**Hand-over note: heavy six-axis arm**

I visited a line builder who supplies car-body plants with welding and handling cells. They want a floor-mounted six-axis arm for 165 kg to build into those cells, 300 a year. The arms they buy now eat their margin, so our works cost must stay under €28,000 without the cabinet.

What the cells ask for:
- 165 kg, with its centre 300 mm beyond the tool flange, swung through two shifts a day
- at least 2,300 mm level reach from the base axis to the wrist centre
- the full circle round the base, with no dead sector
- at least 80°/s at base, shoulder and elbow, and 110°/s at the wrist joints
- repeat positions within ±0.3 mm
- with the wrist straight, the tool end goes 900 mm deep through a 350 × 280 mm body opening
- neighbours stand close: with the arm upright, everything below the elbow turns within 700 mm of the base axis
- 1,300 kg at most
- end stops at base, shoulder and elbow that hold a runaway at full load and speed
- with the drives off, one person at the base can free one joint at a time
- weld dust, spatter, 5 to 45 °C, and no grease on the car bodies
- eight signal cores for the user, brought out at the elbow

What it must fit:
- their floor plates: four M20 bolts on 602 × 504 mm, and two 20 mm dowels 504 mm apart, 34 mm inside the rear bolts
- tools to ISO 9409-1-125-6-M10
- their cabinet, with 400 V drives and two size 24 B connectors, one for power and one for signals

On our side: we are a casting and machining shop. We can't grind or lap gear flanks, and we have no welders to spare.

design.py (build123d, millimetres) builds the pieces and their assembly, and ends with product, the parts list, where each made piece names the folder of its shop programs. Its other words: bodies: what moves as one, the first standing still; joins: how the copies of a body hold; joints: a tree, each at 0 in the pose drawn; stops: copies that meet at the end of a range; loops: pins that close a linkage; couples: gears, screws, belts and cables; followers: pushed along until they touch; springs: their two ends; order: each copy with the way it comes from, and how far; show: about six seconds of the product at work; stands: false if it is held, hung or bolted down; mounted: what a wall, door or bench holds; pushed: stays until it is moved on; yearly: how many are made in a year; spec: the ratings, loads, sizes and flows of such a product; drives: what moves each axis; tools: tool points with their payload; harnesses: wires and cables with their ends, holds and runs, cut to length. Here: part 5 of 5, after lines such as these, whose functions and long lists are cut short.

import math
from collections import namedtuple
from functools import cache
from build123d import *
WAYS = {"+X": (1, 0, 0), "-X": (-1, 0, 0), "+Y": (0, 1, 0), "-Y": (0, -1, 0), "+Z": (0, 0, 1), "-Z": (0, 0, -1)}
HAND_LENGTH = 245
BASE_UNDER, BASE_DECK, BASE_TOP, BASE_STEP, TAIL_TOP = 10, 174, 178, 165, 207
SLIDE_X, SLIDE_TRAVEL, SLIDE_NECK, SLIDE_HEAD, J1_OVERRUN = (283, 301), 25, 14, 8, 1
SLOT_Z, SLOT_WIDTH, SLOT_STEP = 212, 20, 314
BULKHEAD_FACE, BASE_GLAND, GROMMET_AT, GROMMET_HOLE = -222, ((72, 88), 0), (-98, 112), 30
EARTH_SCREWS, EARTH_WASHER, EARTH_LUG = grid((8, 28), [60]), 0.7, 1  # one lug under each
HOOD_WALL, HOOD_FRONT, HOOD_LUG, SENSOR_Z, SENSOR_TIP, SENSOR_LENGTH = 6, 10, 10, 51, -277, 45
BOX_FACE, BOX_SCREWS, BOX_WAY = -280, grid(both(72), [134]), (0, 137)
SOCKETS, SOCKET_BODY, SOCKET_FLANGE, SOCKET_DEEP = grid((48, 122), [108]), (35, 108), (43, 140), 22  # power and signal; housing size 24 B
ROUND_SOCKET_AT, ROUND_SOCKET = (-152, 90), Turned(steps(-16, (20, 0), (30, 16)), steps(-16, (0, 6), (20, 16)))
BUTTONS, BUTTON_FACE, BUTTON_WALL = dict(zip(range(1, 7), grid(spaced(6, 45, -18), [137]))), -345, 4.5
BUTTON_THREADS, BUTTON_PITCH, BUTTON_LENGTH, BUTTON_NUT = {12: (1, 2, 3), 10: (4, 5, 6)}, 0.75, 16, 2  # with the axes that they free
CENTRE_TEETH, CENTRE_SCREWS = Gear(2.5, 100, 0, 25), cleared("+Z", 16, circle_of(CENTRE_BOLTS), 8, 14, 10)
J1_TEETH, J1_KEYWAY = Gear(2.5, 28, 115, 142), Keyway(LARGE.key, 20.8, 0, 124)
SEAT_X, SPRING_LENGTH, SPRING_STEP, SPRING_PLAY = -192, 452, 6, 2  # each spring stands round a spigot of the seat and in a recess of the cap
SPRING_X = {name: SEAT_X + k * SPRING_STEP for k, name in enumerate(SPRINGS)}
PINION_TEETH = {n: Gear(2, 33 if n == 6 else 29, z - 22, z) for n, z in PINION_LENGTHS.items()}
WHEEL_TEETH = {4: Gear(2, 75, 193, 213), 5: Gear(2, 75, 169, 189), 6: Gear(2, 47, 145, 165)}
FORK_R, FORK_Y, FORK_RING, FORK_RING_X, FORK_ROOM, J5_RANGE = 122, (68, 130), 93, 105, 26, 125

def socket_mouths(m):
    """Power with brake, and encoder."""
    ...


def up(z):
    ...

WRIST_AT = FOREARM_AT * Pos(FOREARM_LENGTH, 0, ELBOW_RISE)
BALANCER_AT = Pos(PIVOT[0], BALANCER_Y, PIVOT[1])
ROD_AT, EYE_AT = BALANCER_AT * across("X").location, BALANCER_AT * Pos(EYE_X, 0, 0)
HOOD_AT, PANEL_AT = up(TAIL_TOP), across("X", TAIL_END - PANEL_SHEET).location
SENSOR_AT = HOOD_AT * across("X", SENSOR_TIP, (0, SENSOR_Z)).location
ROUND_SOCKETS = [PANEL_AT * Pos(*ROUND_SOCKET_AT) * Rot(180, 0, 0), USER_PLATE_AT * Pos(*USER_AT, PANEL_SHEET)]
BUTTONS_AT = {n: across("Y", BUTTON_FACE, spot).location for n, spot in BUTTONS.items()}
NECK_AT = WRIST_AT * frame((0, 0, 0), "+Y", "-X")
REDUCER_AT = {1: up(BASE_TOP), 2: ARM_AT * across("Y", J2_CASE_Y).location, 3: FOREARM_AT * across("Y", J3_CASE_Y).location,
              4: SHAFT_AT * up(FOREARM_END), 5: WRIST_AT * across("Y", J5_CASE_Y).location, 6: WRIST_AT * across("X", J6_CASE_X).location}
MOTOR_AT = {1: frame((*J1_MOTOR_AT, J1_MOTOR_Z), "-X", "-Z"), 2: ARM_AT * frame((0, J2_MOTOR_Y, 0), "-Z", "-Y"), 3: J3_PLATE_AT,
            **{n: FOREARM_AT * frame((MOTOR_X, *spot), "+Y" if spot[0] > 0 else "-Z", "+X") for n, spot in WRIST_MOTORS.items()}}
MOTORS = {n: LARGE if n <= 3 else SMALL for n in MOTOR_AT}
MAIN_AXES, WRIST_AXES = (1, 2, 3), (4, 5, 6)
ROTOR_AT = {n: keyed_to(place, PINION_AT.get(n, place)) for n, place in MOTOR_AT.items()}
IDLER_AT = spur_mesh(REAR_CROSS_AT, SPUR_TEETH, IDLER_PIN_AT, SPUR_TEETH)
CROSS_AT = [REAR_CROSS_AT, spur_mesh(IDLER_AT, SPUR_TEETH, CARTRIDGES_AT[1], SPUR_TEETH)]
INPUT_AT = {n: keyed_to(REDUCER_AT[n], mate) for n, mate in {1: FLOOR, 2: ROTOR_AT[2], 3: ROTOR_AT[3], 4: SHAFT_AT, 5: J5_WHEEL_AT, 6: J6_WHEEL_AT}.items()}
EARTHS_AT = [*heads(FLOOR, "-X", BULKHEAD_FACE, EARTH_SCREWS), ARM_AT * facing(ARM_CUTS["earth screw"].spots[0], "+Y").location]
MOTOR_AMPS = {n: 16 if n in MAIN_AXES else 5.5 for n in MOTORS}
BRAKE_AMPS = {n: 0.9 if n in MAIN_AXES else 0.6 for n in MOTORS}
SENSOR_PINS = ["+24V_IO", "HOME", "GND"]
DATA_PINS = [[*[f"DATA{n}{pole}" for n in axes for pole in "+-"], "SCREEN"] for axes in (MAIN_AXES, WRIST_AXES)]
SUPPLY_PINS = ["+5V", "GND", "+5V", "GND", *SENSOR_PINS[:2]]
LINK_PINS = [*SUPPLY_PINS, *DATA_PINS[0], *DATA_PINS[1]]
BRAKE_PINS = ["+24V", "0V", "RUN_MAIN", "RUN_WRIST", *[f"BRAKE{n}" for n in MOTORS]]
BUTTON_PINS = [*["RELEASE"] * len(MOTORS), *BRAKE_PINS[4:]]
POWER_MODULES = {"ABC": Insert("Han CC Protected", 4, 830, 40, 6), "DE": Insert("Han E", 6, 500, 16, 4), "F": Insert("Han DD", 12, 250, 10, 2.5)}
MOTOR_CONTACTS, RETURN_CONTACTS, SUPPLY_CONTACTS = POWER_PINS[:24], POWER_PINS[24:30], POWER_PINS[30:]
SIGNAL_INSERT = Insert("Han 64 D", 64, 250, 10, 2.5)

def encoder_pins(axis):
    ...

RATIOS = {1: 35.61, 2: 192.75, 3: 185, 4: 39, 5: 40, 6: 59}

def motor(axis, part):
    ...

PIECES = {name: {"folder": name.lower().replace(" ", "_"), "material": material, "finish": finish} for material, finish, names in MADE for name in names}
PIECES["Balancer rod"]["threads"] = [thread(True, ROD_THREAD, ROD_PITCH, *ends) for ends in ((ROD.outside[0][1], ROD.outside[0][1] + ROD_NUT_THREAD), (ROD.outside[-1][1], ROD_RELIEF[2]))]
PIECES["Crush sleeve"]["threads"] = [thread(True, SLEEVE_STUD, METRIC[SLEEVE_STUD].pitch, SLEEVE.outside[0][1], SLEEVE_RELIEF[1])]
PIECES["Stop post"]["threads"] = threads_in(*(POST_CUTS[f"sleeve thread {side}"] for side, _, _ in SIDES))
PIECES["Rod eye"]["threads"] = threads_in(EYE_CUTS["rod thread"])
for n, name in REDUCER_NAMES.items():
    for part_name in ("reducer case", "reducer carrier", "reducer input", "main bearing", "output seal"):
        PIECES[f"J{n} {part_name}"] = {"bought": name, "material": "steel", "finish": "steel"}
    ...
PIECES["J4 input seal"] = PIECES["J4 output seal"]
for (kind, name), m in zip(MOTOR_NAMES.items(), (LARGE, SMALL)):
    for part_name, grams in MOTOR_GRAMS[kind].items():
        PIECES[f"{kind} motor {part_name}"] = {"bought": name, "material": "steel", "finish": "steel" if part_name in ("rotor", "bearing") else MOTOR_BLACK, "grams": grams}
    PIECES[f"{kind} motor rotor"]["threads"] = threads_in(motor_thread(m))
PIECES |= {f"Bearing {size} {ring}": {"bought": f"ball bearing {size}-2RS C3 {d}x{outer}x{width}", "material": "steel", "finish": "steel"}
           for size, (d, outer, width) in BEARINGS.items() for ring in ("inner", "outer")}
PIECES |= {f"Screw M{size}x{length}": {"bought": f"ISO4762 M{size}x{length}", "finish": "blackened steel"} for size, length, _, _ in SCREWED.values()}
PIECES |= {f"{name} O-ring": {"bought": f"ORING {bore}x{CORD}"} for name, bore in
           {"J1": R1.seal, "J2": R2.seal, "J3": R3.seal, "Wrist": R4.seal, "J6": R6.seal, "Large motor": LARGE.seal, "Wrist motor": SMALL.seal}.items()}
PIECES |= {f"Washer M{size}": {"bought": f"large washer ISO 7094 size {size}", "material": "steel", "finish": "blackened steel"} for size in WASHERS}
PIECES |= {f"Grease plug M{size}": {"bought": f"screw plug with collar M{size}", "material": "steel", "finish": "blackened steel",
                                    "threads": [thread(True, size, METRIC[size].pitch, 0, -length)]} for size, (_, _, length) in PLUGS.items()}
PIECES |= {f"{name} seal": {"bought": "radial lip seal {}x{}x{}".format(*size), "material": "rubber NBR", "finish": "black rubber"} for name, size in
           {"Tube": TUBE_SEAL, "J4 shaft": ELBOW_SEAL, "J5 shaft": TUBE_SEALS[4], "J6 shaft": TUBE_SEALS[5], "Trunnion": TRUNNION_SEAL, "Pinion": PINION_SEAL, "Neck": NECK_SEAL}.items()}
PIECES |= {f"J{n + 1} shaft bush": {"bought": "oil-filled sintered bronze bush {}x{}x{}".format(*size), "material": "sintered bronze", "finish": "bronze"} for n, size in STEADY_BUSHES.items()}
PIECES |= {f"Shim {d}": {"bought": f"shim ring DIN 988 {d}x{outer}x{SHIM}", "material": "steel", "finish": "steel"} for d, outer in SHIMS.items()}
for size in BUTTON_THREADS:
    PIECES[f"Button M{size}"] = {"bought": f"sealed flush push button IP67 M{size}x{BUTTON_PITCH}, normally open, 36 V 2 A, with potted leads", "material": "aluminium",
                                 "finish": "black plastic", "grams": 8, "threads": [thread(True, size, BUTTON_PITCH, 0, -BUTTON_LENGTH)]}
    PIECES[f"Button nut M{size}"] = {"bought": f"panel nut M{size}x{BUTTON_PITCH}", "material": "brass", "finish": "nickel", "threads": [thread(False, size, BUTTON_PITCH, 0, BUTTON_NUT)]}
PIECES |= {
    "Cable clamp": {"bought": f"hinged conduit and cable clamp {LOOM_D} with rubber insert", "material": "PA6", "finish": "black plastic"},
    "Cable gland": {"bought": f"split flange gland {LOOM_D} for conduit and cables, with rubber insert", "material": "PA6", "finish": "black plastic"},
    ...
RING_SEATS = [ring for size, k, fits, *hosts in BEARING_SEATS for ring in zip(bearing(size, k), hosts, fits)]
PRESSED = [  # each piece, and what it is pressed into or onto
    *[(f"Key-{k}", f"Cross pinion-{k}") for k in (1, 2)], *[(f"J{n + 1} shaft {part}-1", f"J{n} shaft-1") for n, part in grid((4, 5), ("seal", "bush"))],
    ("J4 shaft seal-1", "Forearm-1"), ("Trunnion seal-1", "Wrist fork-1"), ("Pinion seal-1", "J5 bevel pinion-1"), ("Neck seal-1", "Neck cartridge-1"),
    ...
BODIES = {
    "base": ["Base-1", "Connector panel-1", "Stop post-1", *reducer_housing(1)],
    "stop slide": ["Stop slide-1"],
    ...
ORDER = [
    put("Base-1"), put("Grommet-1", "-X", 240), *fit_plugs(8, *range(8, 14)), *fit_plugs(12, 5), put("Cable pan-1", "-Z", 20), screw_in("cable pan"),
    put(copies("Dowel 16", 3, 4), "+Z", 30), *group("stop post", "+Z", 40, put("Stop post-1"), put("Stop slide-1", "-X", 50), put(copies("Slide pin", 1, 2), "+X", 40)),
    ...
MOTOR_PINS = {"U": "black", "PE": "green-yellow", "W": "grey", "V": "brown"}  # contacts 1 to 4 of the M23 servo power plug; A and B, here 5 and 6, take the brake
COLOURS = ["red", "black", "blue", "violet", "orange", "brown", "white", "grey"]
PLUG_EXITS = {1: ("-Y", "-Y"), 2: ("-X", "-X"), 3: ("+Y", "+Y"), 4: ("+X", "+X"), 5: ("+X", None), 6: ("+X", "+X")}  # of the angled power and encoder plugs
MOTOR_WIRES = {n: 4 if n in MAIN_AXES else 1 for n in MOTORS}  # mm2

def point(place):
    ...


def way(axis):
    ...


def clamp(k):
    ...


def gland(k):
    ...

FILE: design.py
def motor_plugs(axis):
    return {f"{name} {axis}": {"on": motor(axis, part), "by": plug, "at": point(MOTOR_AT[axis] * Pos(mouth)), "out": way(MOTOR_AT[axis].x_axis),
                               "keyed": "marked with the axis", **({"exit": WAYS[leaves]} if leaves else {})}
            for (name, part, plug), mouth, leaves in zip((("motor", "brake", "M23 8"), ("encoder", "encoder", "M17 8")), socket_mouths(MOTORS[axis]), PLUG_EXITS[axis])}


def motor_cores(axis):
    """Net, where it comes from, size, colour and amps, in the order of the plug's contacts."""
    power = [(net if net == "PE" else f"{net}{axis}", MOTOR_CONTACTS[4 * (axis - 1) + k], MOTOR_WIRES[axis], colour, MOTOR_AMPS[axis] * (net != "PE"))
             for k, (net, colour) in enumerate(MOTOR_PINS.items())]
    return [*power, (f"BRAKE{axis}", f"brakes.{4 + axis}", 0.5, "red", BRAKE_AMPS[axis]), ("0V", RETURN_CONTACTS[axis - 1], 0.5, "blue", BRAKE_AMPS[axis])]


def earth_lug(k, leaves):
    return {"on": f"Earth lock washer-{k}", "by": "ring M6", "at": point(EARTHS_AT[k - 1] * up(EARTH_WASHER)), "out": WAYS[leaves], "row": way(EARTHS_AT[k - 1].z_axis)}


def panel_plug(socket, spot, insert):
    return {"on": socket, "by": "heavy-duty", "amps": insert.amps, "mm2": insert.mm2, "at": point(PANEL_AT * Pos(*spot, SOCKET_DEEP)),
            "out": WAYS["+X"], "row": WAYS["+Z"], "keyed": "coding pins"}


def user_end(k, **more):
    at = ROUND_SOCKETS[k - 1] * up(ROUND_SOCKET.outside[0][1]) * Rot(180, 0, 0)
    return {"on": f"User socket-{k}", "by": "M12 8", "at": point(at), "out": way(at.z_axis), **more}


def header(reference, board="Battery board-1", **more):
    return {"board": board, "ref": reference, **more}


def covered(cover, *run):
    return {"via": list(run), "cover": cover}


def cores(nets, amps, first=1):
    return [[net, str(first + k), str(first + k), "clear" if net == "SCREEN" else COLOURS[k], amps * (net != "SCREEN")] for k, net in enumerate(nets)]


UNDER_MOTORS = [[480, 200, 1930], [500, 200, 1820], [400, 170, 1790], [285, 145, 1795], [232, 135, 1758], [212, 65, 1753]]
J1_LOOP = [[-70, 120, 70], [80, 175, 35], [220, 70, 30], [215, -100, 30], [75, -100, 40], [15, -25, 105], [0, 0, 180], [0, 0, 380]]
ARM_HARNESS = {
    "name": "Arm", "after": "Tool flange-1",
    "ends": {"power": panel_plug("Panel socket-1", SOCKETS[0], POWER_MODULES["DE"]),
             "brakes": header("J1", "Brake board-1"), "user in": user_end(1, exit=WAYS["+Y"]), "user out": user_end(2),
             "earth": earth_lug(1, "+Z"), "earth onward": earth_lug(2, "+Z"), "arm earth": earth_lug(3, "+Z"),
             **{f"counter {n}": header(f"J{n}", keyed="marked with the axis") for n in MOTORS},
             **{name: end for n in MOTORS for name, end in motor_plugs(n).items()}},
    "holds": {"breakout": {"at": [-290, 66, 92], "along": WAYS["+X"]},
              "base": gland(1), "wall": clamp(1), "drum": clamp(2), "arm foot": gland(2), "arm head": gland(3), "elbow": clamp(3)},
    "runs": [["power", 67, "breakout", 80, "base"], ["earth", 185, [-225, 8, 90], [-260, 0, 125], "power"], covered("ties", "brakes", 130, "breakout"), ["user in", 360, [-330, 0, 60], "base"],
             ["earth onward", 120, [-226, 28, 95], [-255, 34, 118], [-288, 50, 108], "breakout"],
             *[[f"counter {n}", length, [-320, 0, 70], "base"] for n, length in zip(MOTORS, (295, 295, 280, 292, 268, 268))],
             covered("braid", "base", 1650, *J1_LOOP, "wall"),  # a slack braid against chafing, and no ties, so that each lead twists by itself
             covered("sleeve", "wall", 415, [-20, 35, 750], [-130, 30, 720], "motor 1"), ["wall", 305, [-20, 35, 725], [-110, 50, 710], "encoder 1"],
             covered("braid", "wall", 165, "drum"),
             covered("sleeve", "wall", 530, [20, 45, 720], [85, 110, 650], [150, 170, 520], "motor 2"),
             ["wall", 510, [20, 45, 715], [85, 120, 640], [190, 225, 535], "encoder 2"],
             covered("conduit 22", "drum", 900, [230, 170, 810], [330, 260, 930], [340, 110, 1030], "arm foot"),
             ["arm foot", 190, [350, -15, 1055], [385, -25, 1075], "arm earth"],
             covered("braid", "arm foot", 355, [330, -190, 1110], "arm head"),
             covered("conduit 22", "arm head", 1240, [330, 150, 1240], [290, 330, 1400], [300, 290, 1620], "elbow"),
             covered("sleeve", "elbow", 525, [520, 230, 1920], [540, 250, 1760], "motor 3"), ["elbow", 400, [490, 215, 1900], [480, 240, 1780], "encoder 3"],
             covered("sleeve", "elbow", 235, "motor 4"), ["elbow", 350, [400, 235, 1960], [290, 245, 1960], "encoder 4"],
             covered("sleeve", "elbow", 420, [490, 230, 1930], [490, 260, 1840], "motor 6"), ["elbow", 350, [400, 235, 1930], [300, 245, 1865], "encoder 6"],
             covered("sleeve", "elbow", 1020, *UNDER_MOTORS, [225, -10, 1775], [320, -15, 1795], [360, -40, 1810], "motor 5"),
             ["elbow", 800, *UNDER_MOTORS, [208, -25, 1760], "encoder 5"],
             ["elbow", 500, [490, 190, 1900], [510, 180, 1800], [510, 170, 1725], [505, 120, 1705], [500, 30, 1705], "user out"]],
    "wires": [*[[net, source, f"motor {n}.{k + 1}", f"{size} mm2 flex PTFE 600 V {colour}", amps] for n in MOTORS for k, (net, source, size, colour, amps) in enumerate(motor_cores(n))],
              *[[net, SUPPLY_CONTACTS[k], f"brakes.{k + 1}", f"0.75 mm2 flex 600 V {COLOURS[k]}", amps] for k, (net, amps) in enumerate(zip(BRAKE_PINS, (0.9, 0.1, 2.7, 1.8)))],
              *[["PE", *ends, "4 mm2 flex 600 V green-yellow"] for ends in (("power.PE", "earth.1"), ("earth onward.1", "arm earth.1"))]],
    "cables": [*[{"kind": "3x2x0.14 screened robot cable", "d": 5, "from": f"counter {n}", "to": f"encoder {n}", "cores": cores(encoder_pins(n), 0.1)} for n in MOTORS],
               {"kind": "4x2x0.14 screened robot cable", "d": 5, "from": "user in", "to": "user out", "cores": cores([f"USER{k}" for k in range(1, 9)], 0.3)}]}
SIGNAL_HARNESS = {
    "name": "Signal link", "after": "Battery board-1", "ends": {"signal": panel_plug("Signal socket-1", SOCKETS[1], SIGNAL_INSERT), "link": header("J8")},
    "runs": [covered("ties", "signal", 250, [-315, 110, 55], [-335, 60, 38], [-360, 0, 45], "link")],
    "wires": [[net, f"signal.{k + 1}", f"link.{k + 1}", f"AWG24 {COLOURS[k]}", 0.3 if k < 4 else 0.02] for k, net in enumerate(SUPPLY_PINS)],
    "cables": [{"kind": "3x2x0.14 screened cable", "d": 4.5, "from": "signal", "to": "link", "cores": cores(nets, 0.02, LINK_PINS.index(nets[0]) + 1)} for nets in DATA_PINS]}
BUTTON_HARNESS = {
    "name": "Brake release", "after": "@brake box",
    "ends": {"release": header("J2", "Brake board-1"),
             **{f"button {n}": {"on": f"Button M{size}-{k}", "by": "lead", "at": point(BUTTONS_AT[n] * up(-BUTTON_LENGTH)), "out": WAYS["+Y"], "row": WAYS["+X"], "pitch": 3}
                for size, axes in BUTTON_THREADS.items() for k, n in enumerate(axes, 1)}},
    "holds": {"way": {"at": [BOX_WAY[0], BOX_FACE + 4, BOX_WAY[1]], "along": WAYS["+Y"]}},
    "runs": [covered("sleeve", "release", 400, [-265, -95, 100], [-210, *GROMMET_AT], [-165, -150, 115], [-110, -225, 125], [-40, -240, 135], "way"),
             *[["way", length, f"button {n}"] for n, length in zip(BUTTONS, (80, 65, 60, 60, 65, 80))]],
    "wires": [[net, f"release.{k + 1}", f"button {k % 6 + 1}.{k // 6 + 1}", f"AWG22 {COLOURS[k // 6]}", BRAKE_AMPS[k % 6 + 1]] for k, net in enumerate(BUTTON_PINS)]}
SENSOR_HARNESS = {
    "name": "Home sensor", "after": "@sensor hood",
    "ends": {"sensor": {"on": "Home sensor-1", "by": "lead", "at": point(SENSOR_AT * up(-SENSOR_LENGTH)), "out": WAYS["-X"]}, "input": header("J7")},
    "runs": [["sensor", 270, [-385, 0, TAIL_TOP], [-355, -15, 160], "input"]],
    "cables": [{"kind": "3x0.14 cable", "d": 3.5, "from": "sensor", "to": "input",
                "cores": [[net, str(k + 1), str(k + 1), colour, 0.02] for k, (net, colour) in enumerate(zip(SENSOR_PINS, ("brown", "black", "blue")))]}]}


def hinge(name, on_body, place, axis, moves=None, **more):
    return {"name": name, "type": "hinge", "on": on_body, "moves": moves or name, "at": list(place.position), "axis": WAYS[axis], **more}


def in_series(place, *bodies):
    return [hinge(body, before, place, "+X") for before, body in zip(bodies, bodies[1:])]


def couple(follows, drive, ratio, follower, driver, **more):
    return {"follows": follows, "drive": drive, "ratio": ratio, "between": [follower, driver], **more}


def through_reducer(follows, axis, sense=1):
    return couple(follows, f"J{axis}", sense * RATIOS[axis], f"J{axis} reducer input-1", f"J{axis} reducer carrier-1", unit=True)


def at_motor(axis, share, by):
    return couple(f"J{axis} rotor{share}", by, -WHEEL_TEETH[axis].teeth / PINION_TEETH[axis].teeth, f"J{axis} pinion-1", f"J{axis} gear-1")


def drive(axis, rated, peak, speed, **more):
    return {"joint": f"J{axis}", "by": [motor(axis, "stator"), motor(axis, "rotor")], "rated": rated, "peak": peak, "speed": speed, "brake": True, **more}


product = {
    "name": "Six-axis industrial arm, 165 kg",
    "yearly": 300,
    "pieces": PIECES,
    "bodies": BODIES,
    "joins": [*[[ring, host, fit] for ring, host, fit in RING_SEATS if fit], *[[piece, host, "press"] for piece, host in PRESSED]],
    "joints": [
        hinge("J1", "base", REDUCER_AT[1], "+Z", "turntable", range=[-180, 180]),
        hinge("J2", "turntable", REDUCER_AT[2], "+Y", "lower arm", range=[-60, 75]),
        hinge("J3", "lower arm", REDUCER_AT[3], "+Y", "forearm", range=[-175, 80]),
        hinge("J4", "forearm", REDUCER_AT[4], "+X", "wrist", range=[-360, 360]),
        hinge("J5", "wrist", WRIST_AT, "+Y", "fork", range=[-J5_RANGE, J5_RANGE]),
        hinge("J6", "fork", REDUCER_AT[6], "+X", "flange", range=[-360, 360]),
        hinge("balancer", "turntable", BALANCER_AT, "+Y", range=[-25, 25]),
        {"name": "stop slide", "type": "slide", "on": "base", "moves": "stop slide", "at": [SLIDE_X[1], -SLIDE_TRAVEL, SLOT_Z], "axis": WAYS["+Y"], "range": [0, 2 * SLIDE_TRAVEL]},
        {"name": "rod", "type": "slide", "on": "balancer", "moves": "rod", "at": list(BALANCER_AT.position), "axis": WAYS["+X"], "range": [0, 230]},
        hinge("J1 input", "turntable", INPUT_AT[1], "+Z"), hinge("J1 rotor", "turntable", ROTOR_AT[1], "+Z"),
        hinge("J2 rotor", "turntable", ROTOR_AT[2], "+Y"), hinge("J3 rotor", "forearm", ROTOR_AT[3], "+Y"),
        hinge("J4 rotor", "forearm", ROTOR_AT[4], "+X"), *in_series(ROTOR_AT[5], "forearm", "J5 rotor by J4", "J5 rotor"),
        *in_series(ROTOR_AT[6], "forearm", "J6 rotor by J4", "J6 rotor by J5", "J6 rotor"),
        hinge("J4 shaft", "forearm", INPUT_AT[4], "+X"), hinge("J5 shaft", "wrist", NECK_AT, "+X"), *in_series(NECK_AT, "wrist", "J6 shaft by J5", "J6 shaft"),
        hinge("J5 input", "fork", INPUT_AT[5], "+Y"), hinge("rear cross shaft", "fork", CROSS_AT[0], "+Y"),
        hinge("idler", "fork", IDLER_AT, "+Y"), hinge("front cross shaft", "fork", CROSS_AT[1], "+Y"), hinge("J6 input", "fork", INPUT_AT[6], "+X")],
    "loops": [{"between": ["rod", "lower arm"], "at": list(EYE_AT.position), "axis": WAYS["+Y"]}],
    "stops": [{"joint": "stop slide", "at": at, "between": ["Stop slide-1", f"Crush sleeve-{k}"]} for k, at in enumerate((0, 2 * SLIDE_TRAVEL), 1)],
    "followers": [{"joint": "stop slide", "between": ["Stop slide-1", "J1 striker-1"], "pushed": True}],
    "springs": [{"copy": f"{name.title()} spring-1", "from": ["rod", point(ROD_AT * up(x))], "to": ["balancer", point(ROD_AT * up(x + SPRING_LENGTH))]} for name, x in SPRING_X.items()],
    "couples": [
        through_reducer("J1 input", 1, -1), couple("J1 rotor", "J1 input", -CENTRE_TEETH.teeth / J1_TEETH.teeth, "J1 pinion-1", "J1 centre gear-1"),
        through_reducer("J2 rotor", 2), through_reducer("J3 rotor", 3, -1), through_reducer("J4 shaft", 4), through_reducer("J5 input", 5, -1), through_reducer("J6 input", 6),
        couple("J5 shaft", "J5", 1 - RATIOS[5], "J5 bevel pinion-1", "J5 bevel wheel-1"),
        couple("front cross shaft", "J6 input", 1, "Cross pinion-2", "J6 bevel wheel-1"),
        couple("idler", "front cross shaft", -1, "Idler gear-1", "Side gear-2"),
        couple("rear cross shaft", "idler", -1, "Side gear-1", "Idler gear-1"),
        *[couple(follows, by, -1, "J6 bevel pinion-1", "Cross pinion-1") for follows, by in (("J6 shaft", "rear cross shaft"), ("J6 shaft by J5", "J5"))],
        *[at_motor(n, "", f"J{n} shaft") for n in WRIST_AXES], at_motor(5, " by J4", "J4"), at_motor(6, " by J4", "J4"), at_motor(6, " by J5", "J6 shaft by J5")],
    # Rated is the lesser of the reducer's rating and the motor's 35 or 11.9 N m through the gearing at 80%; the peaks are within the reducers' limits.
    # Forearm and fork are of aluminium, so that J3 holds the payload on the flange of the level forearm with 3700 N m, within its rating.
    # With the payload 300 beyond the flange, the balancer leaves J2 4750 N m at most. J3 then carries 4180 with the forearm level, where its motor
    # holds 5180 without end; its reducer's rating is a mean torque for 6000 h, and the mean over a swing of 60 degrees each way is 3610.
    "drives": [drive(1, 3136, 7800, 100), drive(2, 4900, 10800, 90), drive(3, 3724, 9300, 95), drive(4, 960, 2300, 130),
               drive(5, 960, 2300, 130, **{"with": "J4"}), drive(6, 500, 1250, 200, **{"with": "J5"})],  # the J6 motor turns with J4 as well
    "tools": [{"on": "Tool flange-1", "at": list((WRIST_AT * Pos(HAND_LENGTH, 0, 0)).position), "payload_kg": 165}],
    "harnesses": [ARM_HARNESS, SIGNAL_HARNESS, BUTTON_HARNESS, SENSOR_HARNESS],
    "order": ORDER,
    "show": [
        {"move": {"J1": -50, "J2": 40, "J3": 5, "J5": 45}, "seconds": 1.3},
        {"move": {"J2": 5, "J3": -10, "J5": 95, "J6": 90}, "seconds": 0.9},
        {"move": {"J1": 60, "J2": -30, "J3": 10, "J4": 90, "J5": -40, "J6": 200}, "seconds": 1.5},
        {"move": {"J2": 30, "J3": -35, "J4": 180, "J5": -70, "J6": 45}, "seconds": 1.1},
        {"move": {"J1": 0, "J2": 0, "J3": 0, "J4": 0, "J5": 0, "J6": 0}, "seconds": 1.6}],
    "stands": False,
    "mounted": ["Base-1"],
    "spec": {"grams": 1150000, "volts": 400, "mates": [["Tool flange-1", "PCD 125"]]},
}
